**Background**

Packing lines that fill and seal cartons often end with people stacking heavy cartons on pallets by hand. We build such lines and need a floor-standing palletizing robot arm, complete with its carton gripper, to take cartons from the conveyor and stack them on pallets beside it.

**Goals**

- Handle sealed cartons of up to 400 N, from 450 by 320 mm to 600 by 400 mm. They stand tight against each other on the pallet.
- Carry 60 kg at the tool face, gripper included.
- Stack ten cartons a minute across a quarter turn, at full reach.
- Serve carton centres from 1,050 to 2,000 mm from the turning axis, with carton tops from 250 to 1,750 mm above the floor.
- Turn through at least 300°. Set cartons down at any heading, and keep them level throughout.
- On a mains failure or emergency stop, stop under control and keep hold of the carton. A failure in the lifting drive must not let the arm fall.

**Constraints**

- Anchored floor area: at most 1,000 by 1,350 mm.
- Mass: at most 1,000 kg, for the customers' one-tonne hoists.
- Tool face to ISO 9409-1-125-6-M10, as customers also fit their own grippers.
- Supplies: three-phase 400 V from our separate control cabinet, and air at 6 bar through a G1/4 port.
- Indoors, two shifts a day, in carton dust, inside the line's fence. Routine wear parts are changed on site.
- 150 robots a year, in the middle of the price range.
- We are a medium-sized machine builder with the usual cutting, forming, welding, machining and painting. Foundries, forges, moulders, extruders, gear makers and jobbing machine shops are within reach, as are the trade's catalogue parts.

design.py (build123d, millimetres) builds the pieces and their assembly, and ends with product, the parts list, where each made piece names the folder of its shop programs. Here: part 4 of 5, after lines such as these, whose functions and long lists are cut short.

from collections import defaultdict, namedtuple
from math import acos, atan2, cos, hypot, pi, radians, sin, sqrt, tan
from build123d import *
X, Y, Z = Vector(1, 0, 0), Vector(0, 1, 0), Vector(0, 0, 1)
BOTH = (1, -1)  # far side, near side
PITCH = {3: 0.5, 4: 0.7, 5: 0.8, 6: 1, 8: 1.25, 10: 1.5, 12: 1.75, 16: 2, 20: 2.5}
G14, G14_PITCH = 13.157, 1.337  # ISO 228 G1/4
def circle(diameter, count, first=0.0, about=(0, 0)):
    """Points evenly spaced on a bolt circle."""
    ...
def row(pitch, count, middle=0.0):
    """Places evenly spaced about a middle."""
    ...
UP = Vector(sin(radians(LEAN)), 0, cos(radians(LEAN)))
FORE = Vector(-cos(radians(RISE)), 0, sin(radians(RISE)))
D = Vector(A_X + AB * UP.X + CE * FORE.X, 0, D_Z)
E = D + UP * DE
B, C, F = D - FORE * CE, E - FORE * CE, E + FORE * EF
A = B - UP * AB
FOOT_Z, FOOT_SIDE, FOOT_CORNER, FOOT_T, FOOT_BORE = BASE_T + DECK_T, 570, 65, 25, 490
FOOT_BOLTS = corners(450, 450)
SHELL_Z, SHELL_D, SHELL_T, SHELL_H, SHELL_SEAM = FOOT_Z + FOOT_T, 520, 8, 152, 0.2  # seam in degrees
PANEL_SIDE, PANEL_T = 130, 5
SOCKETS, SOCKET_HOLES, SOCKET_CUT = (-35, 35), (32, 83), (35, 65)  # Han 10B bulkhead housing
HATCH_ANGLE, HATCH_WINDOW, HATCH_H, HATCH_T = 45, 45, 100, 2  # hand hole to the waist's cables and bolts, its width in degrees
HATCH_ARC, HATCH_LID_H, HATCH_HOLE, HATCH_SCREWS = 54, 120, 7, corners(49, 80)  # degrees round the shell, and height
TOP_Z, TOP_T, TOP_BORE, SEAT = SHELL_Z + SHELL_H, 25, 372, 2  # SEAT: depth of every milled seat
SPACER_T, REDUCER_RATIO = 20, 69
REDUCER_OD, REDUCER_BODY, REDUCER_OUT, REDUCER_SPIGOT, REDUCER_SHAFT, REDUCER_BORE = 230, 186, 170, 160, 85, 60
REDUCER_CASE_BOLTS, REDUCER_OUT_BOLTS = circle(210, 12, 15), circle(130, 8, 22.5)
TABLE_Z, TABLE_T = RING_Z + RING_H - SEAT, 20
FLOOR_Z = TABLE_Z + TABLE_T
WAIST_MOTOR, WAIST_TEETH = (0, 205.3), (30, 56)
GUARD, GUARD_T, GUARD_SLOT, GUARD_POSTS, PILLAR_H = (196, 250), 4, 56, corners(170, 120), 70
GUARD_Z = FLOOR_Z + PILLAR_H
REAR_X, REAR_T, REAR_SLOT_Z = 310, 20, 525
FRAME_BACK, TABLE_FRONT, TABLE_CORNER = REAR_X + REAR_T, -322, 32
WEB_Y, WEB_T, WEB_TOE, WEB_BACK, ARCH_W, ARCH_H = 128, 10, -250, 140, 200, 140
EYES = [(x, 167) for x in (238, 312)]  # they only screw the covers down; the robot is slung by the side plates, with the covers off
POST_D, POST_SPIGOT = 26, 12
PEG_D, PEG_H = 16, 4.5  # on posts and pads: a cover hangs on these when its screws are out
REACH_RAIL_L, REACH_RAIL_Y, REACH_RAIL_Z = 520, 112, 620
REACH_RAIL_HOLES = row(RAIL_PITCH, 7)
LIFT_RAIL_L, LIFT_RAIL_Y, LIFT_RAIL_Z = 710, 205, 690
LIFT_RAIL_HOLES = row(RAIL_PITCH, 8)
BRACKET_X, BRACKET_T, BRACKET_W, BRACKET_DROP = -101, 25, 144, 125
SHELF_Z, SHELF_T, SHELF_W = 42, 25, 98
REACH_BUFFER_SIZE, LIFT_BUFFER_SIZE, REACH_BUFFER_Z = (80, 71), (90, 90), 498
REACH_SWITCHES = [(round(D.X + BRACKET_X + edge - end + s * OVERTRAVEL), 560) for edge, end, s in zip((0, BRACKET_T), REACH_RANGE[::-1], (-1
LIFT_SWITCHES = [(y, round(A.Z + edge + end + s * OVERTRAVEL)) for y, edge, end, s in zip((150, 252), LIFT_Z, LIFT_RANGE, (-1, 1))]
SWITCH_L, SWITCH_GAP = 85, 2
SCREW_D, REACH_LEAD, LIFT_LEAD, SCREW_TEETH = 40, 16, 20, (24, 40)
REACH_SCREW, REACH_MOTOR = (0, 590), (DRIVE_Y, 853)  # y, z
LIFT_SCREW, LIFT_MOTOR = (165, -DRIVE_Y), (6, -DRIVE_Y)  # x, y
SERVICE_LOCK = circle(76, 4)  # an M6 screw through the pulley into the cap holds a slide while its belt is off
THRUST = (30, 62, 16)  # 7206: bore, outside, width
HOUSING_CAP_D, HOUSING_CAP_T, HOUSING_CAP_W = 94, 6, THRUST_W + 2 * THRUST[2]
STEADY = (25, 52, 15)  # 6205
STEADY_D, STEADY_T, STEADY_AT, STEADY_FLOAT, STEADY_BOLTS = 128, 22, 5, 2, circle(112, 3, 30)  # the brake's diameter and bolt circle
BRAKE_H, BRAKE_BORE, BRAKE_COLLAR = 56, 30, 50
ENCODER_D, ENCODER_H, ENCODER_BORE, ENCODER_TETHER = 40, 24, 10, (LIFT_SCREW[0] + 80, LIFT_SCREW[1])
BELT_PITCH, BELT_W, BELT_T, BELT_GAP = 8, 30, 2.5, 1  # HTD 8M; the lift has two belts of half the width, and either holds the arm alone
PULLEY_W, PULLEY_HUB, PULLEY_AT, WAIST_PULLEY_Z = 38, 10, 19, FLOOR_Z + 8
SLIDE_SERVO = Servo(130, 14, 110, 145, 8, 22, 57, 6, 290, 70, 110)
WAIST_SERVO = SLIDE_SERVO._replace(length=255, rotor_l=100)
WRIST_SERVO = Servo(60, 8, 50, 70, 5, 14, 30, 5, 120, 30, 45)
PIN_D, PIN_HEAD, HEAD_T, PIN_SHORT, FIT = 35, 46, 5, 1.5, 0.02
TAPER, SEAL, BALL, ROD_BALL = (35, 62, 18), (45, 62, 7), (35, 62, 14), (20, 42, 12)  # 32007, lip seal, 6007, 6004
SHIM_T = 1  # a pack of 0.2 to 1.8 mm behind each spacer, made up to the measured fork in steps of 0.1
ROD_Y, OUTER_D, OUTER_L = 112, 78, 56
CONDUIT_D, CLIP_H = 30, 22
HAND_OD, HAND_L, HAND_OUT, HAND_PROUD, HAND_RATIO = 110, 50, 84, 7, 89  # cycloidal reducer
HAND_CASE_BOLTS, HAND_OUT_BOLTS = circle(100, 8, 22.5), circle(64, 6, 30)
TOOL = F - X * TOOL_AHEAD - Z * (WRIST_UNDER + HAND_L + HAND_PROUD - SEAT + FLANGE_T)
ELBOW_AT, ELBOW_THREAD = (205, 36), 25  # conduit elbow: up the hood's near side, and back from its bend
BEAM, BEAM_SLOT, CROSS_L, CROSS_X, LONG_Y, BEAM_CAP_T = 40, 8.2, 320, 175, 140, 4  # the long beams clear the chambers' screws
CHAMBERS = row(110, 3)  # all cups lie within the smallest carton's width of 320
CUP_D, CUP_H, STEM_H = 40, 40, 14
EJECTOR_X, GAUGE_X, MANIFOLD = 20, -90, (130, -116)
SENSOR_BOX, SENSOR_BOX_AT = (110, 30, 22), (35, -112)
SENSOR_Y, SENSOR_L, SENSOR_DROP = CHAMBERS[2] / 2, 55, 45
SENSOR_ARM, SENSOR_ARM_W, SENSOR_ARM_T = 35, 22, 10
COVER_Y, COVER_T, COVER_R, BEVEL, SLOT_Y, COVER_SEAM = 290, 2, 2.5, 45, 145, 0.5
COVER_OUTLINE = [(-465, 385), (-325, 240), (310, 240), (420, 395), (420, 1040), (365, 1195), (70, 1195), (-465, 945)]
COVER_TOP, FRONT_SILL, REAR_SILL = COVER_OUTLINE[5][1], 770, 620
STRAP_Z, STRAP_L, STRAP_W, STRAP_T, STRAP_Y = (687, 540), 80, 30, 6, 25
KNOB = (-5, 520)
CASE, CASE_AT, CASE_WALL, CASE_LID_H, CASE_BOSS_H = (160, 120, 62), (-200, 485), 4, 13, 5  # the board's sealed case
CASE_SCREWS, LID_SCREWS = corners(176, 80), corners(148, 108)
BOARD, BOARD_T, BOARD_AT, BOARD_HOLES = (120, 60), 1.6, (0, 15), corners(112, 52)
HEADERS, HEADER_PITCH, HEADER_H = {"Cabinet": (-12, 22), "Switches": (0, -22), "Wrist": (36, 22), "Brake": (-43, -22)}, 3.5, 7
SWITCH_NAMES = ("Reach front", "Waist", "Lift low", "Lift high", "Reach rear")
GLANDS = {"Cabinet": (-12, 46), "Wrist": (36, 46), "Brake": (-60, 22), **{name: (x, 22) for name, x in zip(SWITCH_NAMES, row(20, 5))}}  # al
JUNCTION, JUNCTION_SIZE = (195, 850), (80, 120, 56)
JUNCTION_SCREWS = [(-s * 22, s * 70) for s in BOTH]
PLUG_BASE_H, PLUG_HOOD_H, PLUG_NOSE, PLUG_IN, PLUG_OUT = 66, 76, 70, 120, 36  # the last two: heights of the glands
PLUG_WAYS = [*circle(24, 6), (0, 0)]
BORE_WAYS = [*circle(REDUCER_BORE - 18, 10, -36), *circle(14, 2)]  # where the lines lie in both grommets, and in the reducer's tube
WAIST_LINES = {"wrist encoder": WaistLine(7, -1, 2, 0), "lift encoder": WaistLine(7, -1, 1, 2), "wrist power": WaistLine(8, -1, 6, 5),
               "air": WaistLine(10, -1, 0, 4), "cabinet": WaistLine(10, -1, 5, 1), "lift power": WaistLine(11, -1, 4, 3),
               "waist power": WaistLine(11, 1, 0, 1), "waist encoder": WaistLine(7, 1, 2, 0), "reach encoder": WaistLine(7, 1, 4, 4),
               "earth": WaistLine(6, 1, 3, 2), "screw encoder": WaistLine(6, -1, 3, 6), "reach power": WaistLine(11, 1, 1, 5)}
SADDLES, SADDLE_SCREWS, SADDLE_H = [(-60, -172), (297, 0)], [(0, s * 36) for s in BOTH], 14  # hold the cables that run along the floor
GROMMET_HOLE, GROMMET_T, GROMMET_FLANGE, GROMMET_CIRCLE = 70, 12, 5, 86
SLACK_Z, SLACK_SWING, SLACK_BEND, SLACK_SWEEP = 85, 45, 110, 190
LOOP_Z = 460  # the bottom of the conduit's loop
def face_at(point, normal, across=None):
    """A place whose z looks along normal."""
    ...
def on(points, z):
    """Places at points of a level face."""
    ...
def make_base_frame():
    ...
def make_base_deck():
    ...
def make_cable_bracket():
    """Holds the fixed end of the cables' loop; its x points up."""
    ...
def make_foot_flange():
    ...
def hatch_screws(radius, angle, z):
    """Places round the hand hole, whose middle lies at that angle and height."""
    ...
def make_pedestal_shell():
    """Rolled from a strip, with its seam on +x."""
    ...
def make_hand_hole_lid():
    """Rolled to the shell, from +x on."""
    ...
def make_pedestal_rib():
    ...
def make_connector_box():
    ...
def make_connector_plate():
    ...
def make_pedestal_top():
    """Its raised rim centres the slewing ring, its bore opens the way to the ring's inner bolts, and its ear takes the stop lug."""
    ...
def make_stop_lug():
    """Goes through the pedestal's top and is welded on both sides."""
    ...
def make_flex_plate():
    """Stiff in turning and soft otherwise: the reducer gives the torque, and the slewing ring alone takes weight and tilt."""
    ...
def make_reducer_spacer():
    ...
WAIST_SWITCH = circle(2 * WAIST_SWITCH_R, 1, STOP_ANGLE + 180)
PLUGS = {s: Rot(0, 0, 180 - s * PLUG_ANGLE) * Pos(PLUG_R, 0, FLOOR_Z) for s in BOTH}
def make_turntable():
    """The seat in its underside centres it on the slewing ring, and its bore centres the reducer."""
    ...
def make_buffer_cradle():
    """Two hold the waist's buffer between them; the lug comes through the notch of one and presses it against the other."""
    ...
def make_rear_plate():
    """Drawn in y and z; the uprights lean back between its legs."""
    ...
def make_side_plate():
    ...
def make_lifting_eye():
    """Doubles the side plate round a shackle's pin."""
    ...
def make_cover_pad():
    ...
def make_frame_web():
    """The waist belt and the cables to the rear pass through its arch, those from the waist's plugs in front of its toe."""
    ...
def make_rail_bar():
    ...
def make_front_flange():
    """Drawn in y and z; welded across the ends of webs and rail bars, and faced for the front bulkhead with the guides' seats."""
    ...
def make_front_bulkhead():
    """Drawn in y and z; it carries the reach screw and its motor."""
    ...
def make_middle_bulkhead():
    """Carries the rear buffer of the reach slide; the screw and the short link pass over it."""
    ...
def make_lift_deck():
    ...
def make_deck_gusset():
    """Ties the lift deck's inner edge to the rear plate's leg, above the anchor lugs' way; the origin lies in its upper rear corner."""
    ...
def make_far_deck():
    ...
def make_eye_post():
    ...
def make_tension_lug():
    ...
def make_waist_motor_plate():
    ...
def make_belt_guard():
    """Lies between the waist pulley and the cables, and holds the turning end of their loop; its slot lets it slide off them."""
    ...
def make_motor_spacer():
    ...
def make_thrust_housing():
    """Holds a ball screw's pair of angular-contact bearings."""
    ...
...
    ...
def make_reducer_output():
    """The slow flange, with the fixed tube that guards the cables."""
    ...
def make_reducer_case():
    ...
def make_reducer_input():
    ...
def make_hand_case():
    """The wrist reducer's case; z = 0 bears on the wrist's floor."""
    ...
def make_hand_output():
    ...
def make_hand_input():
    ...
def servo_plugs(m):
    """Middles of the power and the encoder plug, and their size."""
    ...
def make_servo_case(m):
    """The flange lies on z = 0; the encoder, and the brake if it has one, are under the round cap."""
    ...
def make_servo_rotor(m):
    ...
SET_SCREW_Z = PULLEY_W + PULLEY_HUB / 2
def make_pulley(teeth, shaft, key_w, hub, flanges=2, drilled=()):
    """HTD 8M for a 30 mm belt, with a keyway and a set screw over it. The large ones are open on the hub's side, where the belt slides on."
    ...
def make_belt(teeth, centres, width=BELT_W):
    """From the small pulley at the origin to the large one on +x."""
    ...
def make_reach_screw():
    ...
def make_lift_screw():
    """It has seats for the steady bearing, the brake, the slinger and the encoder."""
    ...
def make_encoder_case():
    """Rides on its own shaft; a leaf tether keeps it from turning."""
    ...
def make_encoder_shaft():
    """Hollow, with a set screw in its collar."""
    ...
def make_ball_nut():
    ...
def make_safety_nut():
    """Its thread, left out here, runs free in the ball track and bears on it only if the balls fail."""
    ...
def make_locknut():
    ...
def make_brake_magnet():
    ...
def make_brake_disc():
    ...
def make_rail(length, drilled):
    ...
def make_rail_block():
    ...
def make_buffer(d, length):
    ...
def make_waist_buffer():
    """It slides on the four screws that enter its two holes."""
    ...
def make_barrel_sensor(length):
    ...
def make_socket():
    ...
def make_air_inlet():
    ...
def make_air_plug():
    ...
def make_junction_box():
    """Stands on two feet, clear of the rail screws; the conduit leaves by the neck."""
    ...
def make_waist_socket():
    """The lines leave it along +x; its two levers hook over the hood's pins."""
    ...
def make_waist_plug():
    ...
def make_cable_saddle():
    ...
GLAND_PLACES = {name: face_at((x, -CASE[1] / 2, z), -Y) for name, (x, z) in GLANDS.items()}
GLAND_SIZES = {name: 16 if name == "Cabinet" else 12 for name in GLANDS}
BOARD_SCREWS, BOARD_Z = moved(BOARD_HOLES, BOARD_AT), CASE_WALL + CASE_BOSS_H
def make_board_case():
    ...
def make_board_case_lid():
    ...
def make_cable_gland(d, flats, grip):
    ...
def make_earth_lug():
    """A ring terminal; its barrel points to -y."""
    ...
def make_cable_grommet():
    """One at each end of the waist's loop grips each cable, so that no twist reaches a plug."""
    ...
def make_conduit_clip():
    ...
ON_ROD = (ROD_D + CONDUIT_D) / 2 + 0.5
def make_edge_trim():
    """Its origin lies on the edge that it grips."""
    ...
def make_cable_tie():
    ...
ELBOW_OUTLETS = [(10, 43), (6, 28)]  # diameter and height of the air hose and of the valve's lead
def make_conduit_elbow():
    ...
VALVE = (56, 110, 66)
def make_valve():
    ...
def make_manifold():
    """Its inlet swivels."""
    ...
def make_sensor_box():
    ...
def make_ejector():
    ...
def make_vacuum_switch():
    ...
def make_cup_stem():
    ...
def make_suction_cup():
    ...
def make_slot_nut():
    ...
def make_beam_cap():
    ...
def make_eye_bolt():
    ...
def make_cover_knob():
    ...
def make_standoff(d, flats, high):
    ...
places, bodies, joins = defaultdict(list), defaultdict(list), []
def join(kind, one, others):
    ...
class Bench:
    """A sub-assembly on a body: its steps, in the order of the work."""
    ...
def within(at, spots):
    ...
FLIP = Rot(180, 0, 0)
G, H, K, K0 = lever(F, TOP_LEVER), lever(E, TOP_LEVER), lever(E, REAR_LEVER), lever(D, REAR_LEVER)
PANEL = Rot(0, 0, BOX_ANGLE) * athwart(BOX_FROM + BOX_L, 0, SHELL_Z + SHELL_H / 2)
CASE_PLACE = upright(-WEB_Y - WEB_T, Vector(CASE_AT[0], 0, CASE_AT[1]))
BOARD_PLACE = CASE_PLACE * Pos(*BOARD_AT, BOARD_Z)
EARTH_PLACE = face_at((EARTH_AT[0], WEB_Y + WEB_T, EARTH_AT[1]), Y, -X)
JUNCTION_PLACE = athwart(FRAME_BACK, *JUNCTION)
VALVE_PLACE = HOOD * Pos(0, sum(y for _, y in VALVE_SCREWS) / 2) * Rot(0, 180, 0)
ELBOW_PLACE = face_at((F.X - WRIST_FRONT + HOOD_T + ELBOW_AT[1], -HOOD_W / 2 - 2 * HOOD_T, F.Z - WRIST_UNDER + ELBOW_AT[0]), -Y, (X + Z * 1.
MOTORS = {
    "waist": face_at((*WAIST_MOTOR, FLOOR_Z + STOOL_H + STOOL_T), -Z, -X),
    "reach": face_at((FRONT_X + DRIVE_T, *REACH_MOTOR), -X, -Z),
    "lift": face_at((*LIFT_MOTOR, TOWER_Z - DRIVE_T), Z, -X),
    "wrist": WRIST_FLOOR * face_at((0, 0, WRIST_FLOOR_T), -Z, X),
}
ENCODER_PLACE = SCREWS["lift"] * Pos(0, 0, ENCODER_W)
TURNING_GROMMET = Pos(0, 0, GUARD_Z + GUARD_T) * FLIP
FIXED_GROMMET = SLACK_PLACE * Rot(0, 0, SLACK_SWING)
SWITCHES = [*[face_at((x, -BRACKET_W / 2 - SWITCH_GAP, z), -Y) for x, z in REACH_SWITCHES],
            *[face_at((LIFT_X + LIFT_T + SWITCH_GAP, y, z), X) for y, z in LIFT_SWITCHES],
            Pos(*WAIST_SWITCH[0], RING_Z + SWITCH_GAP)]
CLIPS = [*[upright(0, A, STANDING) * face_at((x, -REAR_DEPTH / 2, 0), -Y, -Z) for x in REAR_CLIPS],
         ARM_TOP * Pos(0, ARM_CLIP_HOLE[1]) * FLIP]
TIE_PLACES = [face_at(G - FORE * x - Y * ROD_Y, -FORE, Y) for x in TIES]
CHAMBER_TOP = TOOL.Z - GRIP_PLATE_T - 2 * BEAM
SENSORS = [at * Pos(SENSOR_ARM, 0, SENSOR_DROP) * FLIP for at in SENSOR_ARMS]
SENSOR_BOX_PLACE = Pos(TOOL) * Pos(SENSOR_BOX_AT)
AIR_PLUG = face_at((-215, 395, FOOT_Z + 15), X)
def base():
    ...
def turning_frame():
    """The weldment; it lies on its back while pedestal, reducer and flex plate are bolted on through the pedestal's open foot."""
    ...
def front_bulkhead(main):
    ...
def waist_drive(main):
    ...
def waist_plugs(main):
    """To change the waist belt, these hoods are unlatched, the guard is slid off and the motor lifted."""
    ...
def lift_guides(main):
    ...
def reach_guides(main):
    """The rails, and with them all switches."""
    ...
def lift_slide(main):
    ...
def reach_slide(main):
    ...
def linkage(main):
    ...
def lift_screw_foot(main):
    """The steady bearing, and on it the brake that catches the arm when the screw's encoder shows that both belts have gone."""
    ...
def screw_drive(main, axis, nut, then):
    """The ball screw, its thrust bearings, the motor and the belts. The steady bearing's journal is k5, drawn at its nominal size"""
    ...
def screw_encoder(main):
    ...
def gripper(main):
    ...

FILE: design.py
def electrics(main):
    b, top = Bench("board case", "turret"), CASE[2] + CASE_LID_H
    b.put("Board case", CASE_PLACE)
    for name, at in GLAND_PLACES.items():
        b.each(f"Cable gland M{GLAND_SIZES[name]}", [CASE_PLACE * at], 15)
    b.each("Junction board", [BOARD_PLACE], 60)
    b.each("Board screw", within(BOARD_PLACE, on(BOARD_HOLES, BOARD_T)), 60)
    main.fit(b, -Y, 220)
    main.screws(5, 10, within(CASE_PLACE, on(CASE_SCREWS, CASE_WALL)))
    main.put("Board case lid", CASE_PLACE * Pos(0, 0, top) * FLIP, -Y, 100)
    main.screws(4, 20, within(CASE_PLACE, on(LID_SCREWS, top)))
    main.each("Earth lock washer", [EARTH_PLACE], 15)
    main.each("Earth lug", [EARTH_PLACE * Pos(0, 0, 0.7)], 15)
    main.screws(6, 10, [EARTH_PLACE * Pos(0, 0, 1.7)])
    main.each("Junction box", [JUNCTION_PLACE], 30)
    main.screws(6, 25, within(JUNCTION_PLACE, on(JUNCTION_SCREWS, 14)))
    for at in TIE_PLACES:
        join("tie", main.put("Cable tie", at, body="top rod", in_place="tied"), "Top rod-1")
    lid = Rot(0, 0, HATCH_ANGLE - HATCH_ARC / 2) * Pos(0, 0, SHELL_Z + (SHELL_H - HATCH_LID_H) / 2)
    main.put("Hand hole lid", lid, Vector(circle(2, 1, HATCH_ANGLE)[0]), 400, "base")
    main.each("Button screw M6x8", hatch_screws(SHELL_D / 2 + HATCH_T, HATCH_ANGLE, SHELL_Z + SHELL_H / 2), 12, "base")
    join("rests", main.put("Air plug", AIR_PLUG, Z, 100, "base"), "Base deck-1")  # at work it is plugged into the shop's air


def covers(main):
    straps = [face_at((COVER_OUTLINE[k][0], 0, z), X * s) for k, z, s in ((0, STRAP_Z[0], -1), (3, STRAP_Z[1], 1))]
    for s, piece in zip(BOTH, ("Far cover", "Near cover")):
        b = Bench(piece.lower(), "turret")
        b.put(piece, face_at(Y * s * COVER_Y, -Y * s, X * s))
        screws = [at * Pos(s * STRAP_Y, 0) for at in straps]
        if s > 0:
            b.each("Cover strap", [at * Pos(0, 0, -COVER_T) * FLIP for at in straps], 20)
            b.each("Button screw M6x8", screws, 12)
        hook = {"at": [0, s * (EYES[0][1] - POST_D / 2), COVER_TOP - COVER_T], "axis": list(X), "angle": s}  # hung on the posts, then swung on to the pad
        main.fit(b, turn=hook, path=[[0, 0, PEG_H + 2], [0, s * 320, 0]])
        if s < 0:
            main.each("Button screw M6x8", screws, 12)
        knob, eyes = face_at((KNOB[0], s * COVER_Y, KNOB[1]), Y * s), on([(x, s * y) for x, y in EYES], COVER_TOP)
        main.each("Cover washer", [knob, *eyes], 10)
        main.each("Cover knob", [knob * Pos(0, 0, 3)], 20)
        main.each("Eye bolt", [at * Pos(0, 0, 3) for at in eyes], 22)
    sill = Pos(COVER_OUTLINE[3][0] - COVER_T / 2, 0, REAR_SILL)  # the conduit lies on it when the arm is drawn in
    join("clamp", main.put("Edge trim", sill, path=[[0, 0, 15], [100, 0, 0]]), ["Far cover-1", "Near cover-1"])


def whole():
    main = Bench("robot", "turret")
    main.fit(base())
    main.fit(turning_frame(), Z, 160)
    for s, bolts in zip(BOTH, (FOOT_BOLTS[:2], FOOT_BOLTS[2:])):
        main.each("Washer M16", on(bolts, SHELL_Z), 15, "base", [[s * 250, 0, 0]])
        main.each("Foot bolt", on(bolts, SHELL_Z + 3), 60, "base", [[s * 250, 0, 0]])
    lift_guides(main)
    waist_drive(main)
    waist_plugs(main)
    lift_steady = lift_screw_foot(main)
    reach_guides(main)
    front_bulkhead(main)
    lift_slide(main)
    reach_slide(main)
    screw_drive(main, "reach", face_at((D.X + BRACKET_X + SEAT, *REACH_SCREW), -X), [[0, 0, 450]])
    linkage(main)
    lift_screw = screw_drive(main, "lift", Pos(*LIFT_SCREW, A.Z + SHELF_Z + SHELF_T - SEAT), [[-200, 0, 0], [0, 0, 700]])
    join("press", lift_steady, lift_screw)
    screw_encoder(main)
    gripper(main)
    electrics(main)
    covers(main)
    return main.steps


# ---------------------------------------------------------------- Cables and hoses

POWER, SIGNAL, AIR, SUPPLY = "#d9661f rubber", "#7c8087 rubber", "#dfe3e8 plastic", "#d0282c plastic"
BLACK, SILVER_GREY, EARTH = "black rubber", "#c9ccd1 plastic", "#5aa22c rubber"
FLOOR_WAY = [(-100, SADDLES[0][1]), (-30, SADDLES[0][1]), (40, -100), (115, -100), (165, 0), (FRAME_BACK + 20, 0)]  # round the waist pulley, and under the lift slide
FLOOR_LANES = {"Lift low": 25, "Lift high": 19.5, "Wrist": 13, "wrist power": 4.5, "air": -6, "wrist encoder": -16, "screw encoder": -24}  # to its left
TOWER_LANES = {"waist power": (-135, 222), "waist encoder": (-135, 196), "reach power": (-215, 236), "reach encoder": (-215, 209),
               "lift power": (-100, -222), "lift encoder": (-100, -208)}  # where each lane ends
COIL, COIL_D, HOSE_D = (-360, 435), 140, 12


def at_on(place, *point):
    return (place * Pos(*point)).position


def stop(body, point, way):
    return [body, list(point), list(Vector(way).normalized())]


def bent(body, d, *points):
    """A fixed run through corners, each rounded to three diameters and a little more."""
    points = [Vector(p) for p in points]
    ways = [(b - a).normalized() for a, b in zip(points, points[1:])]
    stops = [stop(body, points[0], ways[0])]
    for corner, before, after in zip(points[1:], ways, ways[1:]):
        back = 3.3 * d * tan(radians(before.get_angle(after)) / 2)
        stops += [stop(body, corner - before * back, before), stop(body, corner + after * back, after)]
    return stops + [stop(body, points[-1], ways[-1])]


def cable(d, finish, *runs):
    return {"d": d, "finish": finish, "through": [s for run in runs for s in run]}


def slack_loop():
    """Places along the bundle, down the waist's bore and round the pedestal; nothing holds it between the grommets."""
    swung = (-Z).rotate(Axis.X, SLACK_SWING)
    spots = [TURNING_GROMMET * Pos(0, 0, GUARD_Z + GUARD_T - SLACK_Z - SLACK_BEND * (swung.Y - swung.Z))]
    for after, radius in ((swung, SLACK_BEND), (X, SLACK_BEND), (-Y, SLACK_BEND), (-X, SLACK_SWEEP), (Y, SLACK_SWEEP)):
        before = Plane(spots[-1]).z_dir
        axis = before.cross(after).normalized()
        centre = spots[-1].position + axis.cross(before) * radius
        spots.append(Location(centre, axis, before.get_angle(after)) * Pos(-centre) * spots[-1])
    return spots


def from_base(name, finish, pin, *onward):
    """Two lengths: from a contact behind the connector plate, through the loop that takes the twist, to a waist plug; and from its socket on."""
    (d, side, way_in, way_out), in_bore = WAIST_LINES[name], BORE_WAYS[list(WAIST_LINES).index(name)]
    start = at_on(PANEL, *pin, PANEL_T - 12)
    held, lead_out, top = (at_on(at, *in_bore, z) for at, z in ((FIXED_GROMMET, -GROMMET_FLANGE), (FIXED_GROMMET, 55), (TURNING_GROMMET, GROMMET_T)))
    below = bent("base", d, start, start - Plane(PANEL).z_dir * 60, lead_out, held)
    slack = [stop("base", at_on(at, *in_bore, 0), -Plane(at).z_dir) for at in reversed(slack_loop())]
    aside, up = PLUG_WAYS[way_in]
    before, inlet = (at_on(PLUGS[side], -PLUG_NOSE - x, aside, PLUG_IN + up) for x in (15, 0))
    aside, up = PLUG_WAYS[way_out]
    outlet, ahead = (at_on(PLUGS[side], PLUG_NOSE + x, aside, PLUG_OUT + up) for x in (0, 42 + side * aside))
    return [cable(d, finish, below, slack, bent("turret", d, top, (top.X, top.Y, inlet.Z), before, inlet)),
            cable(d, finish, bent("turret", d, outlet, ahead, (ahead.X, Vector(onward[0]).Y, ahead.Z), *onward))]


def run_z(name):
    """The height at which a line leaves its waist socket."""
    return FLOOR_Z + PLUG_OUT + PLUG_WAYS[WAIST_LINES[name].way_out][1]


def plugs_of(axis, m, side):
    """Where the power and the encoder cable enter a motor, from that side."""
    plugs, size = servo_plugs(m)
    way = MOTORS[axis].inverse() * Pos(MOTORS[axis].position + side)
    return [at_on(MOTORS[axis], *p) + side * size * (0.75 if abs(way.position.Z) > 0.5 else 0.5) for p in plugs]


def motor_cables():
    """Each runs back along its lane in a tower, and climbs to its plug."""
    lines = []
    for pin, (axis, m) in zip(row(13, 4), (("waist", WAIST_SERVO), ("reach", SLIDE_SERVO), ("lift", SLIDE_SERVO))):
        for socket, plug, finish, name in zip(SOCKETS, plugs_of(axis, m, -Z), (POWER, SIGNAL), (axis + " power", axis + " encoder")):
            lines += from_base(name, finish, (socket, pin), (*TOWER_LANES[name], run_z(name)), plug - Z * 45, plug)
    return lines


def floor_run(name, d):
    """The corners of a line's lane along the floor, from the near tower to the rear plate."""
    points = [Vector(x, y, FLOOR_Z + d / 2) for x, y in FLOOR_WAY]
    lefts = [Z.cross(b - a).normalized() for a, b in zip(points, points[1:])]
    return [p + (a + b) * FLOOR_LANES[name] / (1 + a.dot(b)) for p, a, b in zip(points, [lefts[0], *lefts], [*lefts, lefts[-1]])]


def to_junction_box(name, d, entry):
    end = at_on(JUNCTION_PLACE, entry[0], -JUNCTION_SIZE[1] / 2, entry[1])
    *run, last = floor_run(name, d)
    return [*run, last - X * FLOOR_LANES[name] / 2, (end.X, end.Y, FLOOR_Z + 150), end]


def encoder_cable():
    end, run = at_on(ENCODER_PLACE, ENCODER_D / 2, 0, 15), floor_run("screw encoder", WAIST_LINES["screw encoder"].d)
    return from_base("screw encoder", SIGNAL, (SOCKETS[1] - 11, 0), *run, (run[-1].X, end.Y, FLOOR_Z + 115), (run[-1].X, end.Y, end.Z), end)


def wrist_feeds():
    feeds = (("wrist power", POWER, (SOCKETS[0], row(13, 4)[3]), (18, 32)),
             ("wrist encoder", SIGNAL, (SOCKETS[1], row(13, 4)[3]), (32, 52)), ("air", AIR, (0, 0), (26, 41)))
    return [length for name, finish, pin, entry in feeds for length in from_base(name, finish, pin, *to_junction_box(name, WAIST_LINES[name].d, entry))]


def earth_wire():
    """Bonds the turning frame, past the slewing ring."""
    lug = at_on(EARTH_PLACE, 0, -24, 4.7)
    return from_base("earth", EARTH, (SOCKETS[0] - 12, 0), lug - Z * 15, lug)


def into_case(name, z):
    """From that height under the board's case, through a gland, to the lead's plug."""
    (x, out), gland = GLANDS[name], (CASE_PLACE * GLAND_PLACES[name]).position
    along, up = HEADERS.get(name, HEADERS["Switches"])
    along += dict(zip(SWITCH_NAMES, row(3 * HEADER_PITCH, 5))).get(name, 0)
    corner = at_on(CASE_PLACE, x, BOARD_AT[1] + up - 25, out)
    return [(gland.X, gland.Y, z), corner, at_on(BOARD_PLACE, along, up, BOARD_T + HEADER_H)]


def board_leads():
    def lead(name, d, z, *points):
        return cable(d, BLACK, bent("turret", d, *points, *into_case(name, z)))
    lines = from_base("cabinet", BLACK, (SOCKETS[1] + 12, 0), *into_case("Cabinet", run_z("cabinet")))
    tails, under_case = [(at_on(at, 0, 0, SWITCH_L), Plane(at).z_dir) for at in SWITCHES], FLOOR_Z + 65
    for name, (tail, way) in zip(("Reach front", "Reach rear"), tails):
        turn = tail + way * 40
        lines.append(lead(name, 4, under_case, tail, turn, (turn.X, turn.Y, under_case)))
    for name, (tail, way) in zip(("Lift low", "Lift high"), tails[2:]):
        turn, run = tail + way * 18, floor_run(name, 4)[::-1]
        drop = [(turn.X, turn.Y - 10, FLOOR_Z + 115)] if tail.Z > A.Z else []
        lines.append(lead(name, 4, run[-1].Z, tail, turn, *drop, *run))
    tail, _ = tails[4]
    coil = Vector(LIFT_SCREW[0] - STEADY_D / 2, LIFT_SCREW[1], FLOOR_Z + STEADY_T + BRAKE_H - 18)
    return [*lines, lead("Waist", 4, under_case, tail, (tail.X, tail.Y, under_case)), lead("Brake", 5, coil.Z, coil, coil - X * 60),
            lead("Wrist", 6, FLOOR_Z + 55, *to_junction_box("Wrist", 6, (10, 26))[::-1])]


def conduit_way(aside=0.0, above=0.0):
    """From the terminal box to the wrist; the free loop at each joint is longer than its furthest pose asks."""
    neck = at_on(JUNCTION_PLACE, -17, -JUNCTION_SIZE[1] / 2 - 25, 42)
    clips = [at_on(at, 0, 0, CLIP_H) for at in CLIPS]
    ties = [at_on(at, 0, ON_ROD, 0) for at in TIE_PLACES[::-1]]
    way = [("turret", neck, -Z), ("turret", (neck.X, neck.Y, LOOP_Z + neck.Y / 2), -Z), ("turret", (neck.X, neck.Y / 2, LOOP_Z), -Y),
           *[("rear upright", p, UP) for p in clips[:2]], ("forearm", C + Vector(110, 70, 45), Z * 3 - X), ("forearm", clips[2], FORE),
           ("elbow triangle", E + Vector(-170, 70, 215), Z - X * 3), *[("top rod", p, FORE) for p in ties], ("wrist bracket", G + Vector(20, -ROD_Y, 75), -X * 3 - Z)]
    return [stop(body, Vector(point) + Y * aside + Y.cross(along.normalized()) * above, along) for body, point, along in way]


def conduit():
    """Carries the wrist's power, encoder and signal cables and its air."""
    return cable(CONDUIT_D, "black plastic", conduit_way(), [stop("wrist bracket", at_on(ELBOW_PLACE, 30, 0, 36), -Plane(ELBOW_PLACE).x_dir)])


def wrist_leads():
    """Two go on through the elbow to the motor; two leave by its side outlets for the valve."""
    lines, down = [], -Plane(ELBOW_PLACE).x_dir
    for plug, d, finish, aside in zip(plugs_of("wrist", WRIST_SERVO, Z), (8, 7), (POWER, SIGNAL), (4.5, -4.5)):
        mouth, corner, inside = (at_on(ELBOW_PLACE, x, aside, z) for x, z in ((30, 36), (0, 36), (0, -46)))
        lines.append(cable(d, finish, conduit_way(0, aside), bent("wrist bracket", d, mouth, corner, inside, (plug.X, plug.Y, inside.Z - 20), plug)))
    for (d, out), port in zip(ELBOW_OUTLETS, (-12, 12)):
        mouth, start, end = at_on(ELBOW_PLACE, 30, 0, out), at_on(ELBOW_PLACE, -20, 0, out), at_on(VALVE_PLACE, port, -VALVE[1] / 2, 18)
        way = [(mouth, down), (start, down), ((end.X + 8, start.Y - 6, end.Z + 10), -Z), ((end.X, (start.Y + end.Y) / 2 - 3, end.Z - 36), Y), (end, Z)]
        lines.append(cable(d, BLACK, conduit_way(36 - out), [stop("wrist bracket", *s) for s in way]))
    return lines


def wrist_loop():
    """The hose and the sensors' lead hang in a free bow from the valve to the gripper plate, 300 mm longer than half a turn either way asks."""
    def bow(aside, end):
        way = [(at_on(VALVE_PLACE, aside, VALVE[1] / 2, 58), Z - X * 0.8), (F + Vector(-140, -55 - aside, 322), X * 2 - Y),
               (F + Vector(25, -165 - aside, 110), -Z * 8 - X), (end, -Z)]
        return [stop(body, *s) for body, s in zip(["wrist bracket"] * 3 + ["gripper"], way)]
    return [cable(10, AIR, bow(0, TOOL + Vector(*MANIFOLD, 30))),
            cable(4, SILVER_GREY, bow(9, at_on(SENSOR_BOX_PLACE, SENSOR_BOX[0] / 2 - 10, 0, SENSOR_BOX[2] + 12)))]


def sensor_leads():
    """Four go from the sensor box down through the plate's front window, and the rear light sensor's round its edge."""
    rear, front = (at_on(at, 0, 0, SENSOR_L) for at in SENSORS)
    gauges = [Vector(TOOL.X + GAUGE_X - 15, y, CHAMBER_TOP + 19) for y in CHAMBERS]
    side, over = at_on(SENSOR_BOX_PLACE, 45, -SENSOR_BOX[1] / 2, 8), rear.Z + 22
    runs = [[side, side - Y * 42, (side.X, side.Y - 42, over), (side.X, rear.Y, over), (rear.X, rear.Y, over), rear]]
    for end, aside, x in zip([*gauges, front], row(-6, 4), row(-6, 4, front.X + 9)):
        start, z = at_on(SENSOR_BOX_PLACE, -SENSOR_BOX[0] / 2, aside, 8), over if end is front else end.Z
        runs.append([start, (x, start.Y, start.Z), (x, -40, start.Z), (x, -40, z), (x, end.Y, z), end])
    return [cable(4, BLACK, bent("gripper", 4, *run)) for run in runs]


def gripper_hoses():
    """From the manifold to the three ejectors."""
    lines = []
    for y, x in zip(CHAMBERS, row(15, 3, MANIFOLD[0])):
        start, end = TOOL + Vector(x, MANIFOLD[1] - 10, 11), Vector(TOOL.X + EJECTOR_X + 35, y, CHAMBER_TOP + 19)
        out = -LONG_Y - BEAM / 2 - 12  # round the long beam
        lines.append(cable(8, BLACK, bent("gripper", 8, start, (start.X, out, start.Z), (start.X, out, end.Z), (start.X, y, end.Z), end)))
    return lines


def supply_hose():
    inlet, out = at_on(PANEL, 0, 0, PANEL_T + 30), Plane(PANEL).z_dir
    turns = [stop("base", (x, y, FOOT_Z + HOSE_D * (2 - k / 6)), (COIL[1] - y, x - COIL[0], 0))
             for k, (x, y) in enumerate((circle(COIL_D, 4, 90, COIL) * 2)[:7])]
    return cable(HOSE_D, SUPPLY, [stop("base", inlet, out), stop("base", inlet + Vector(-90, 160, -50), -X * 2 + Y - Z)], turns, [stop("base", AIR_PLUG.position, X)])


def cables():
    return [*motor_cables(), *encoder_cable(), *wrist_feeds(), *earth_wire(), *board_leads(), conduit(), *wrist_leads(),
            *wrist_loop(), *sensor_leads(), *gripper_hoses(), supply_hose()]


# ---------------------------------------------------------------- The product

S235, S355, C45, CRMO, DC01 = "mild steel S235", "structural steel S355", "steel C45", "alloy steel 42CrMo4", "steel DC01"
ALU, EXTRUDED, NBR = "aluminium 6061-T6", "aluminium 6063-T6", "rubber NBR"
CREAM, WHITE, GREY, BLUE, DARK = "#ece5cf paint", "#e6e6e4 paint", "#bfc0ba paint", "#1c3a70 paint", "#3f4842 paint"
BLACKENED, ZINC, SILVER = "blackened steel", "zinc steel", "aluminium"
SLEWING_RING = "four-point slewing bearing 010.25.400, sealed"
WAIST_REDUCER = f"hollow cycloidal reducer {REDUCER_RATIO}:1, 980 N m"
WRIST_REDUCER = f"compact cycloidal reducer size 110, {HAND_RATIO}:1, 122 N m, with cross-roller bearing"
WAIST_SERVO_NAME = "AC servo motor 400 V 2.6 kW 10 N m 2500 rpm, 19 kg cm2, with 8 N m brake and absolute encoder"
REACH_SERVO_NAME = "AC servo motor 400 V 3.8 kW 15 N m 2500 rpm, with 8 N m brake and absolute encoder"
LIFT_SERVO_NAME = "AC servo motor 400 V 3.8 kW 15 N m 2500 rpm, with 20 N m brake and absolute encoder"
WRIST_SERVO_NAME = "AC servo motor 400 V 400 W 1.3 N m 3000 rpm, with absolute encoder"
REACH_BALL_SCREW = f"ball screw {SCREW_D} x {REACH_LEAD}, ends machined, with flanged nut"
LIFT_BALL_SCREW = f"ball screw {SCREW_D} x {LIFT_LEAD}, ends machined, with flanged nut and safety nut"
REACH_GUIDE = f"profile rail HGR35T x {REACH_RAIL_L} with two HGH35CA blocks"
LIFT_GUIDE = f"profile rail HGR35T x {LIFT_RAIL_L} with two HGH35CA blocks"
SCREW_BRAKE = "spring-applied holding brake size 16, 32 N m, 24 V 38 W"
SCREW_ENCODER = "hollow-shaft incremental encoder 40 mm, bore 10, 1024 lines, 5 V 0.1 A, with tether"
WAIST_CONNECTOR = "heavy-duty connector set, size 16B modular, coded, 400 V 40 A: surface housing with two levers, side-entry hood and glands"
BOARD_CASE = "die-cast enclosure 160 x 120 x 75, IP65, flanged, with gasketed clear lid, tapped for eight glands"
SUCTION_CUP = f"bellows suction cup {CUP_D} mm, silicone, on a G1/4 stem with sealed thread and check valve"


def copies(piece, shape):
    return [at * shape for at in places[piece]]


def made(piece, material, finish, threads=()):
    return {piece: {"folder": piece.lower().replace(" ", "_"), "material": material, "finish": finish, **({"threads": threads} if threads else {})}}


def standard(name, finish=None):
    return {"bought": name, **({"finish": finish} if finish else {})}


def bought(name, finish, grams, threads=(), material="steel"):
    return {"bought": name, "finish": finish, "grams": grams, "material": material, **({"threads": threads} if threads else {})}


def female(d, points, z, depth, pitch=None):
    return [{"male": False, "d": d, "pitch": pitch or PITCH[d], "from": [x, y, z], "to": [x, y, z + depth]} for x, y in points]


def male(d, to, pitch=None, start=0):
    return [{"male": True, "d": d, "pitch": pitch or PITCH[d], "from": [0, 0, start], "to": [0, 0, to]}]


def radial(d, outside, inside, z):
    return [{"male": False, "d": d, "pitch": PITCH[d], "from": [outside, 0, z], "to": [inside, 0, z]}]


def set_screw(hub, shaft, key_w):
    return radial(6, hub / 2, key_top(shaft, key_w), SET_SCREW_Z)


def hinge(name, on, moves, at, axis=Y, **more):
    return {"name": name, "type": "hinge", "on": on, "moves": moves, "at": list(at), "axis": list(axis), **more}


def slide(name, moves, at, axis, limits):
    return {"name": name, "type": "slide", "on": "turret", "moves": moves, "at": list(at), "axis": list(axis), "range": list(limits)}


def loop(one, other, at):
    return {"between": [one, other], "at": list(at), "axis": list(Y)}


def drive(joint, rated, peak, speed, brake=True):
    return {"joint": joint, "by": [f"{joint.title()} motor-1", f"{joint.title()} motor shaft-1"], "rated": rated, "peak": peak, "speed": speed, "brake": brake}


PIPE_STUD = male(G14, -9, G14_PITCH)
CASE_THREADS = [*female(3, BOARD_SCREWS, BOARD_Z, -6), *female(4, LID_SCREWS, CASE[2], -10),
                *[{"male": False, "d": GLAND_SIZES[name], "pitch": 1.5, "from": list(at.position), "to": list(at_on(at, 0, 0, -CASE_WALL))} for name, at in GLAND_PLACES.items()]]
LOCK_THREAD = male(THRUST[0], PULLEY_AT, 1.5, HOUSING_CAP_W - 2)

if __name__ == "__main__":
    order = whole()
    assembly = Compound(children=[
        *copies("Base frame", make_base_frame()),  # Base frame
        *copies("Base deck", make_base_deck()),  # Base deck
        *copies("Cable bracket", make_cable_bracket()),  # Cable bracket
        *copies("Foot flange", make_foot_flange()),  # Foot flange
        *copies("Pedestal shell", make_pedestal_shell()),  # Pedestal shell
        *copies("Hand hole lid", make_hand_hole_lid()),  # Hand hole lid
        *copies("Pedestal rib", make_pedestal_rib()),  # Pedestal rib
        *copies("Connector box", make_connector_box()),  # Connector box
        *copies("Connector plate", make_connector_plate()),  # Connector plate
        *copies("Pedestal top", make_pedestal_top()),  # Pedestal top
        *copies("Stop lug", make_stop_lug()),  # Stop lug
        *copies("Flex plate", make_flex_plate()),  # Flex plate
        *copies("Reducer spacer", make_reducer_spacer()),  # Reducer spacer
        *copies("Turntable", make_turntable()),  # Turntable
        *copies("Buffer cradle", make_buffer_cradle()),  # Buffer cradle

        *copies("Rear plate", make_rear_plate()),  # Rear plate
        *copies("Frame web", make_frame_web()),  # Frame web
        *copies("Middle bulkhead", make_middle_bulkhead()),  # Middle bulkhead
        *copies("Front flange", make_front_flange()),  # Front flange
        *copies("Front bulkhead", make_front_bulkhead()),  # Front bulkhead
        *copies("Rail bar", make_rail_bar()),  # Rail bar
        *copies("Side plate", make_side_plate()),  # Side plate
        *copies("Lifting eye", make_lifting_eye()),  # Lifting eye
        *copies("Tension lug", make_tension_lug()),  # Tension lug
        *copies("Far deck", make_far_deck()),  # Far deck
        *copies("Lift deck", make_lift_deck()),  # Lift deck
        *copies("Deck gusset", make_deck_gusset()),  # Deck gusset
        *copies("Eye post", make_eye_post()),  # Eye post
        *copies("Cover pad", make_cover_pad()),  # Cover pad
        *copies("Waist motor plate", make_waist_motor_plate()),  # Waist motor plate
        *copies("Motor spacer", make_motor_spacer()),  # Motor spacer
        *copies("Belt guard", make_belt_guard()),  # Belt guard
        *copies("Thrust housing", make_thrust_housing()),  # Thrust housing
        *copies("Thrust cap", make_thrust_cap()),  # Thrust cap
        *copies("Steady housing", make_steady_housing()),  # Steady housing
        *copies("Grease slinger", make_grease_slinger()),  # Grease slinger
        *copies("Lift plate", make_lift_plate()),  # Lift plate
        *copies("Bridge doubler", make_bridge_doubler()),  # Bridge doubler
        *copies("Lift lug", make_lift_lug()),  # Lift lug
        *copies("Nut shelf", make_nut_shelf()),  # Nut shelf
        *copies("Shelf gusset", make_shelf_gusset()),  # Shelf gusset
        *copies("Buffer striker", make_buffer_striker()),  # Buffer striker
        *copies("Striker rib", make_striker_rib()),  # Striker rib
        *copies("Reach plate", make_reach_plate()),  # Reach plate
        *copies("Nut bracket", make_nut_bracket()),  # Nut bracket
        *copies("Bracket gusset", make_bracket_gusset()),  # Bracket gusset
        *copies("Pivot foot", make_pivot_foot()),  # Pivot foot
        *copies("Pivot lug", make_pivot_lug()),  # Pivot lug
        *copies("Anchor lug", make_anchor_lug()),  # Anchor lug
        *copies("Pivot hub", make_pivot_hub()),  # Pivot hub
        *copies("Outer hub", make_outer_hub()),  # Outer hub
        *copies("Floating hub", make_floating_hub()),  # Floating hub
        *copies("Link web", make_link_web()),  # Link web
        *copies("Rear tube", make_rear_tube()),  # Rear tube
        *copies("Heel fork", make_heel_fork()),  # Heel fork
        *copies("Tail fork", make_tail_fork()),  # Tail fork
        *copies("Front tube", make_front_tube()),  # Front tube
        *copies("Front fork", make_front_fork()),  # Front fork
        *copies("Forearm web", make_forearm_web()),  # Forearm web
        *copies("Forearm bottom", make_forearm_bottom()),  # Forearm bottom
        *copies("Forearm top", make_forearm_top()),  # Forearm top
        *copies("Elbow triangle", make_elbow_triangle()),  # Elbow triangle
        *copies("Top rod", make_top_rod()),  # Top rod
        *copies("Rear rod", make_rear_rod()),  # Rear rod
        *copies("Rod eye", make_rod_eye()),  # Rod eye
        *copies("Wrist cheek", make_wrist_cheek()),  # Wrist cheek
        *copies("Wrist floor", make_wrist_floor()),  # Wrist floor
        *copies("Wrist stud", make_wrist_stud()),  # Wrist stud
        *copies("Fork pin", make_fork_pin()),  # Fork pin
        *copies("Elbow pin", make_elbow_pin()),  # Elbow pin
        *copies("Reach pin", make_reach_pin()),  # Reach pin
        *copies("Rod pin", make_rod_pin()),  # Rod pin
        *copies("Pin cap", make_pin_cap()),  # Pin cap
        *copies("Rod cap", make_rod_cap()),  # Rod cap
        *copies("Preload sleeve", make_preload_sleeve()),  # Preload sleeve
        *copies("Outer sleeve", make_outer_sleeve()),  # Outer sleeve
        *copies("Seal spacer", make_seal_spacer()),  # Seal spacer
        *copies("Rod spacer", make_rod_spacer()),  # Rod spacer
        *copies("Wrist hood", make_wrist_hood()),  # Wrist hood
        *copies("Tool flange", make_tool_flange()),  # Tool flange
        *copies("Centring ring", make_centring_ring()),  # Centring ring
        *copies("Gripper plate", make_gripper_plate()),  # Gripper plate
        *copies("Sensor arm", make_sensor_arm()),  # Sensor arm
        *copies("Long beam", make_long_beam()),  # Long beam
        *copies("Cross beam", make_cross_beam()),  # Cross beam
        *copies("Vacuum chamber", make_vacuum_chamber()),  # Vacuum chamber
        *copies("Chamber end", make_chamber_end()),  # Chamber end
        *copies("Chamber gasket", make_chamber_gasket()),  # Chamber gasket
        *copies("Far cover", make_far_cover()),  # Far cover
        *copies("Near cover", make_near_cover()),  # Near cover
        *copies("Cover strap", make_cover_strap()),  # Cover strap
        *copies("Junction board", make_junction_board()),  # Junction board
        *copies("Slewing outer ring", make_slewing_outer()),  # Slewing outer ring
        *copies("Slewing inner ring", make_slewing_inner()),  # Slewing inner ring
        *copies("Waist reducer case", make_reducer_case()),  # Waist reducer case
        *copies("Waist reducer output", make_reducer_output()),  # Waist reducer output
        *copies("Waist reducer input", make_reducer_input()),  # Waist reducer input
        *copies("Wrist reducer case", make_hand_case()),  # Wrist reducer case
        *copies("Wrist reducer output", make_hand_output()),  # Wrist reducer output
        *copies("Wrist reducer input", make_hand_input()),  # Wrist reducer input
        *copies("Waist motor", make_servo_case(WAIST_SERVO)),  # Waist motor
        *copies("Waist motor shaft", make_servo_rotor(WAIST_SERVO)),  # Waist motor shaft
        *copies("Reach motor", make_servo_case(SLIDE_SERVO)),  # Reach motor
        *copies("Reach motor shaft", make_servo_rotor(SLIDE_SERVO)),  # Reach motor shaft
        *copies("Lift motor", make_servo_case(SLIDE_SERVO)),  # Lift motor
        *copies("Lift motor shaft", make_servo_rotor(SLIDE_SERVO)),  # Lift motor shaft
        *copies("Wrist motor", make_servo_case(WRIST_SERVO)),  # Wrist motor
        *copies("Wrist motor shaft", make_servo_rotor(WRIST_SERVO)),  # Wrist motor shaft
        *copies("Waist pulley", make_pulley(WAIST_TEETH[1], REDUCER_SHAFT, 8, 115, 1)),  # Waist pulley
        *copies("Waist motor pulley", make_pulley(WAIST_TEETH[0], WAIST_SERVO.shaft, 6, 45)),  # Waist motor pulley
        *copies("Motor pulley", make_pulley(SCREW_TEETH[0], SLIDE_SERVO.shaft, 6, 45)),  # Motor pulley
        *copies("Screw pulley", make_pulley(SCREW_TEETH[1], SLIDE_SERVO.shaft, 6, 45, 1, SERVICE_LOCK)),  # Screw pulley
        *copies("Waist belt", make_belt(WAIST_TEETH, hypot(*WAIST_MOTOR))),  # Waist belt
        *copies("Reach belt", make_belt(SCREW_TEETH, (Vector(REACH_MOTOR) - Vector(REACH_SCREW)).length)),  # Reach belt
        *copies("Lift belt", make_belt(SCREW_TEETH, LIFT_SCREW[0] - LIFT_MOTOR[0], BELT_W / 2)),  # Lift belt
        *copies("Reach screw", make_reach_screw()),  # Reach screw
        *copies("Reach nut", make_ball_nut()),  # Reach nut
        *copies("Lift screw", make_lift_screw()),  # Lift screw
        *copies("Lift nut", make_ball_nut()),  # Lift nut
        *copies("Safety nut", make_safety_nut()),  # Safety nut
        *copies("Bearing locknut", make_locknut()),  # Bearing locknut
        *copies("Screw brake", make_brake_magnet()),  # Screw brake
        *copies("Screw brake disc", make_brake_disc()),  # Screw brake disc
        *copies("Screw encoder", make_encoder_case()),  # Screw encoder
        *copies("Screw encoder shaft", make_encoder_shaft()),  # Screw encoder shaft
        *copies("Reach rail", make_rail(REACH_RAIL_L, REACH_RAIL_HOLES)),  # Reach rail
        *copies("Reach rail block", make_rail_block()),  # Reach rail block
        *copies("Lift rail", make_rail(LIFT_RAIL_L, LIFT_RAIL_HOLES)),  # Lift rail
        *copies("Lift rail block", make_rail_block()),  # Lift rail block
        *copies("Pivot bearing outer ring", make_bearing_ring(TAPER, True, 2)),  # Pivot bearing outer ring
        *copies("Pivot bearing inner ring", make_bearing_ring(TAPER, False, 2)),  # Pivot bearing inner ring
        *copies("Outer bearing outer ring", make_bearing_ring(BALL, True, ridge=4)),  # Outer bearing outer ring
        *copies("Outer bearing inner ring", make_bearing_ring(BALL, False, ridge=4)),  # Outer bearing inner ring
        *copies("Thrust bearing outer ring", make_bearing_ring(THRUST, True)),  # Thrust bearing outer ring
        *copies("Thrust bearing inner ring", make_bearing_ring(THRUST, False)),  # Thrust bearing inner ring
        *copies("Rod bearing outer ring", make_bearing_ring(ROD_BALL, True)),  # Rod bearing outer ring
        *copies("Rod bearing inner ring", make_bearing_ring(ROD_BALL, False)),  # Rod bearing inner ring
        *copies("Steady bearing outer ring", make_bearing_ring(STEADY, True, ridge=4)),  # Steady bearing outer ring
        *copies("Steady bearing inner ring", make_bearing_ring(STEADY, False, ridge=4)),  # Steady bearing inner ring
        *copies("Lip seal", make_lip_seal()),  # Lip seal
        *copies("Shim pack", ring(PIN_D + 0.1, SEAL[0], SHIM_T)),  # Shim pack
        *copies("Grease nipple", make_grease_nipple()),  # Grease nipple
        *copies("Waist buffer", make_waist_buffer()),  # Waist buffer
        *copies("Reach buffer", make_buffer(*REACH_BUFFER_SIZE)),  # Reach buffer
        *copies("Lift buffer", make_buffer(*LIFT_BUFFER_SIZE)),  # Lift buffer
        *copies("Proximity switch", make_barrel_sensor(SWITCH_L)),  # Proximity switch
        *copies("Switch nut", make_nut(12, 18, 6)),  # Switch nut
        *copies("Socket", make_socket()),  # Socket
        *copies("Air inlet", make_air_inlet()),  # Air inlet
        *copies("Air plug", make_air_plug()),  # Air plug
        *copies("Junction box", make_junction_box()),  # Junction box
        *copies("Waist socket", make_waist_socket()),  # Waist socket
        *copies("Waist plug", make_waist_plug()),  # Waist plug
        *copies("Cable saddle", make_cable_saddle()),  # Cable saddle
        *copies("Board case", make_board_case()),  # Board case
        *copies("Board case lid", make_board_case_lid()),  # Board case lid
        *copies("Cable gland M12", make_cable_gland(12, 15, 6)),  # Cable gland M12
        *copies("Cable gland M16", make_cable_gland(16, 19, 10)),  # Cable gland M16
        *copies("Earth lug", make_earth_lug()),  # Earth lug
        *copies("Earth lock washer", ring(6.4, 11, 0.7)),  # Earth lock washer
        *copies("Cable grommet", make_cable_grommet()),  # Cable grommet
        *copies("Edge trim", make_edge_trim()),  # Edge trim
        *copies("Conduit clip", make_conduit_clip()),  # Conduit clip
        *copies("Cable tie", make_cable_tie()),  # Cable tie
        *copies("Conduit elbow", make_conduit_elbow()),  # Conduit elbow
        *copies("Elbow locknut", make_nut(ELBOW_THREAD, 30, 5)),  # Elbow locknut
        *copies("Vacuum valve", make_valve()),  # Vacuum valve
        *copies("Air manifold", make_manifold()),  # Air manifold
        *copies("Ejector", make_ejector()),  # Ejector
        *copies("Vacuum switch", make_vacuum_switch()),  # Vacuum switch
        *copies("Carton sensor", make_barrel_sensor(SENSOR_L)),  # Carton sensor
        *copies("Sensor box", make_sensor_box()),  # Sensor box
        *copies("Suction cup stem", make_cup_stem()),  # Suction cup stem
        *copies("Suction cup", make_suction_cup()),  # Suction cup
        *copies("Slot nut", make_slot_nut()),  # Slot nut
        *copies("Beam cap", make_beam_cap()),  # Beam cap
        *copies("Eye bolt", make_eye_bolt()),  # Eye bolt
        *copies("Cover knob", make_cover_knob()),  # Cover knob
        *copies("Cover washer", ring(17, 30, 3)),  # Cover washer
        *copies("Pillar", make_standoff(6, 10, PILLAR_H)),  # Pillar
        *copies("Board screw", make_button_screw(3, 6, 5.7)),  # Board screw
        *copies("Foot bolt", make_hex_bolt(16, 55, 24, 10)),  # Foot bolt
        *copies("Tension screw", make_hex_bolt(6, 25, 10, 4)),  # Tension screw
        *copies("Buffer screw", make_hex_bolt(8, 70, 13, 5.3)),  # Buffer screw
        *copies("Jack screw", make_jack_screw()),  # Jack screw
        *copies("Washer M8", ring(8.4, 16, 1.6)),  # Washer M8
        *copies("Washer M10", ring(10.5, 20, 2)),  # Washer M10
        *copies("Washer M12", ring(13, 24, 2.5)),  # Washer M12
        *copies("Washer M16", ring(17, 30, 3)),  # Washer M16
        *copies("Clinch nut M5", make_clinch_nut()),  # Clinch nut M5
        *copies("Nut M6", make_nut(6, 10, 5.2)),  # Nut M6
        *copies("Nut M8", make_nut(8, 13, 6.8)),  # Nut M8
        *copies("Dowel 8x20", make_dowel(8, 20)),  # Dowel 8x20
        *copies("Dowel 10x20", make_dowel(10, 20)),  # Dowel 10x20
        *copies("Set screw M3x6, thread lock", make_set_screw(3, 6)),  # Set screw M3x6, thread lock
        *copies("Set screw M6x8, thread lock", make_set_screw(6, 8)),  # Set screw M6x8, thread lock
        *copies("Set screw M6x12, thread lock", make_set_screw(6, 12)),  # Set screw M6x12, thread lock
        *copies("Countersunk screw M6x16, thread lock", make_countersunk_screw()),  # Countersunk screw M6x16, thread lock
        *copies("Button screw M5x10", make_button_screw(5, 10, 9.5)),  # Button screw M5x10
        *copies("Button screw M5x20", make_button_screw(5, 20, 9.5)),  # Button screw M5x20
        *copies("Button screw M6x8", make_button_screw(6, 8, 10.5)),  # Button screw M6x8
        *copies("Button screw M6x30", make_button_screw(6, 30, 10.5)),  # Button screw M6x30
        *copies("Button screw M8x20", make_button_screw(8, 20, 14)),  # Button screw M8x20
        *copies("Cap screw M4x10", make_cap_screw(4, 10)),  # Cap screw M4x10
        *copies("Cap screw M4x20", make_cap_screw(4, 20)),  # Cap screw M4x20
        *copies("Cap screw M5x10", make_cap_screw(5, 10)),  # Cap screw M5x10
        *copies("Cap screw M5x20", make_cap_screw(5, 20)),  # Cap screw M5x20
        *copies("Cap screw M5x25", make_cap_screw(5, 25)),  # Cap screw M5x25
        *copies("Cap screw M5x30", make_cap_screw(5, 30)),  # Cap screw M5x30
        *copies("Cap screw M6x10", make_cap_screw(6, 10)),  # Cap screw M6x10
        *copies("Cap screw M6x16", make_cap_screw(6, 16)),  # Cap screw M6x16
        *copies("Cap screw M6x25", make_cap_screw(6, 25)),  # Cap screw M6x25
        *copies("Cap screw M6x90", make_cap_screw(6, 90)),  # Cap screw M6x90
        *copies("Cap screw M8x20", make_cap_screw(8, 20)),  # Cap screw M8x20
        *copies("Cap screw M8x25", make_cap_screw(8, 25)),  # Cap screw M8x25
        *copies("Cap screw M8x30", make_cap_screw(8, 30)),  # Cap screw M8x30
        *copies("Cap screw M8x35", make_cap_screw(8, 35)),  # Cap screw M8x35
        *copies("Cap screw M8x40", make_cap_screw(8, 40)),  # Cap screw M8x40
        *copies("Cap screw M8x55", make_cap_screw(8, 55)),  # Cap screw M8x55
        *copies("Cap screw M8x60", make_cap_screw(8, 60)),  # Cap screw M8x60
        *copies("Cap screw M10x20", make_cap_screw(10, 20)),  # Cap screw M10x20
        *copies("Cap screw M10x25", make_cap_screw(10, 25)),  # Cap screw M10x25
        *copies("Cap screw M10x35", make_cap_screw(10, 35)),  # Cap screw M10x35
        *copies("Cap screw M10x80", make_cap_screw(10, 80)),  # Cap screw M10x80
        *copies("Cap screw M12x30", make_cap_screw(12, 30)),  # Cap screw M12x30
        *copies("Cap screw M12x45", make_cap_screw(12, 45)),  # Cap screw M12x45
        *copies("Cap screw M16x60", make_cap_screw(16, 60)),  # Cap screw M16x60
        *copies("Cap screw M16x65", make_cap_screw(16, 65)),  # Cap screw M16x65
    ])

    product = {
        "name": "Four-axis pantograph palletizing robot arm with suction gripper",
        "yearly": 150,
        "pieces": {
            **made("Base frame", S235, GREY),
            **made("Base deck", S235, GREY),
            **made("Cable bracket", S235, GREY),
            **made("Foot flange", S235, BLUE),
            **made("Pedestal shell", S235, GREY),
            **made("Hand hole lid", DC01, GREY),
            **made("Pedestal rib", S235, GREY),
            **made("Connector box", S235, GREY),
            **made("Connector plate", S235, GREY),
            **made("Pedestal top", S355, GREY),
            **made("Stop lug", S355, GREY),
            **made("Flex plate", S355, ZINC),
            **made("Reducer spacer", S235, BLACKENED),
            **made("Turntable", S355, DARK, female(12, WAIST_SWITCH, 0, TABLE_T, 1)),
            **made("Buffer cradle", S355, GREY),
            **made("Rear plate", S355, DARK, female(12, LIFT_SWITCHES, 0, REAR_T, 1)),
            **made("Frame web", S355, DARK, female(12, REACH_SWITCHES, 0, WEB_T, 1)),
            **made("Middle bulkhead", S355, DARK),
            **made("Front flange", S355, DARK),
            **made("Front bulkhead", S355, DARK),
            **made("Rail bar", S355, DARK),
            **made("Side plate", S355, DARK),
            **made("Lifting eye", S355, DARK),
            **made("Tension lug", S355, DARK),
            **made("Far deck", S355, DARK),
            **made("Lift deck", S355, DARK),
            **made("Deck gusset", S355, DARK),
            **made("Eye post", S355, DARK),
            **made("Cover pad", S355, DARK),
            **made("Waist motor plate", S235, BLACKENED),
            **made("Motor spacer", S235, BLACKENED),
            **made("Belt guard", S235, ZINC),
            **made("Thrust housing", C45, BLACKENED),
            **made("Thrust cap", C45, BLACKENED),
            **made("Steady housing", C45, BLACKENED),
            **made("Grease slinger", C45, BLACKENED),
            **made("Lift plate", S355, DARK),
            **made("Bridge doubler", S355, DARK),
            **made("Lift lug", S355, DARK),
            **made("Nut shelf", S355, DARK),
            **made("Shelf gusset", S355, DARK),
            **made("Buffer striker", S355, DARK),
            **made("Striker rib", S355, DARK),
            **made("Reach plate", S355, DARK),
            **made("Nut bracket", S355, DARK),
            **made("Bracket gusset", S355, DARK),
            **made("Pivot foot", S355, DARK),
            **made("Pivot lug", S355, DARK),
            **made("Anchor lug", S355, DARK),
            **made("Pivot hub", S355, CREAM),
            **made("Outer hub", S355, CREAM),
            **made("Floating hub", S355, DARK),
            **made("Link web", S355, CREAM),
            **made("Rear tube", S355, CREAM),
            **made("Heel fork", S355, CREAM),
            **made("Tail fork", S355, CREAM),
            **made("Front tube", S355, CREAM),
            **made("Front fork", S355, CREAM),
            **made("Forearm web", S235, CREAM),
            **made("Forearm bottom", S235, CREAM),
            **made("Forearm top", S235, CREAM),
            **made("Elbow triangle", S355, CREAM),
            **made("Top rod", S355, CREAM),
            **made("Rear rod", S355, CREAM),
            **made("Rod eye", S355, CREAM),
            **made("Wrist cheek", S355, CREAM),
            **made("Wrist floor", S355, CREAM),
            **made("Wrist stud", S355, CREAM),
            **made("Fork pin", CRMO, "steel"),
            **made("Elbow pin", CRMO, "steel"),
            **made("Reach pin", CRMO, "steel"),
            **made("Rod pin", CRMO, "steel"),
            **made("Pin cap", C45, ZINC),
            **made("Rod cap", C45, ZINC),
            **made("Preload sleeve", C45, ZINC),
            **made("Outer sleeve", C45, ZINC),
            **made("Seal spacer", C45, ZINC),
            **made("Rod spacer", C45, ZINC),
            **made("Wrist hood", DC01, CREAM),
            **made("Tool flange", ALU, SILVER),
            **made("Centring ring", ALU, SILVER),
            **made("Gripper plate", ALU, SILVER),
            **made("Sensor arm", ALU, SILVER, female(12, [(SENSOR_ARM, 0)], 0, SENSOR_ARM_T, 1)),
            **made("Long beam", EXTRUDED, SILVER),
            **made("Cross beam", EXTRUDED, SILVER),
            **made("Vacuum chamber", EXTRUDED, SILVER),
            **made("Chamber end", ALU, "#1b1c1f paint"),
            **made("Chamber gasket", NBR, "black rubber"),
            **made("Far cover", DC01, WHITE),
            **made("Near cover", DC01, WHITE),
            **made("Cover strap", S235, ZINC),
            **made("Junction board", "FR4", "green"),
            "Slewing outer ring": bought(SLEWING_RING, GREY, 30000),
            "Slewing inner ring": bought(SLEWING_RING, "steel", 24000),
            "Waist reducer case": bought(WAIST_REDUCER, "blackened steel", 7500),
            "Waist reducer output": bought(WAIST_REDUCER, "steel", 8000, female(12, REDUCER_OUT_BOLTS, 0, 24)),
            "Waist reducer input": bought(WAIST_REDUCER, "steel", 1700),
            "Wrist reducer case": bought(WRIST_REDUCER, "steel", 2100, female(5, HAND_CASE_BOLTS, 0, -14)),
            "Wrist reducer output": bought(WRIST_REDUCER, "steel", 1400, female(6, HAND_OUT_BOLTS, -HAND_L - HAND_PROUD, 15)),
            "Wrist reducer input": bought(WRIST_REDUCER, "steel", 150),
            "Waist motor": bought(WAIST_SERVO_NAME, "black paint", 10000),
            "Waist motor shaft": bought(WAIST_SERVO_NAME, "steel", 3300),
            "Reach motor": bought(REACH_SERVO_NAME, "black paint", 12000),
            "Reach motor shaft": bought(REACH_SERVO_NAME, "steel", 3600),
            "Lift motor": bought(LIFT_SERVO_NAME, "black paint", 12000),
            "Lift motor shaft": bought(LIFT_SERVO_NAME, "steel", 3600),
            "Wrist motor": bought(WRIST_SERVO_NAME, "black paint", 1000),
            "Wrist motor shaft": bought(WRIST_SERVO_NAME, "steel", 300),
            "Waist pulley": bought("timing pulley HTD 8M-30, 56 teeth, one flange, bore 85, keyed", "blackened steel", 3100, set_screw(115, REDUCER_SHAFT, 8)),
            "Waist motor pulley": bought("timing pulley HTD 8M-30, 30 teeth, bore 22, keyed", "blackened steel", 1200, set_screw(45, WAIST_SERVO.shaft, 6)),
            "Motor pulley": bought("timing pulley HTD 8M-30, 24 teeth, bore 22, keyed", "blackened steel", 750, set_screw(45, SLIDE_SERVO.shaft, 6)),
            "Screw pulley": bought("timing pulley HTD 8M-30, 40 teeth, one flange, bore 22, keyed, four holes", "blackened steel", 2200, set_screw(45, SLIDE_SERVO.shaft, 6)),
            "Waist belt": bought("toothed belt HTD 760-8M-30", "black rubber", 125, material="rubber"),
            "Reach belt": bought("toothed belt HTD 928-8M-30", "black rubber", 155, material="rubber"),
            "Lift belt": bought("high-power toothed belt HTD 576-8M-15", "black rubber", 50, material="rubber"),
            "Reach screw": bought(REACH_BALL_SCREW, "steel", 3700, LOCK_THREAD),
            "Reach nut": bought(REACH_BALL_SCREW, "steel", 1600),
            "Lift screw": bought(LIFT_BALL_SCREW, "steel", 7000, LOCK_THREAD),
            "Lift nut": bought(LIFT_BALL_SCREW, "steel", 1600),
            "Safety nut": bought(LIFT_BALL_SCREW, "steel", 780),
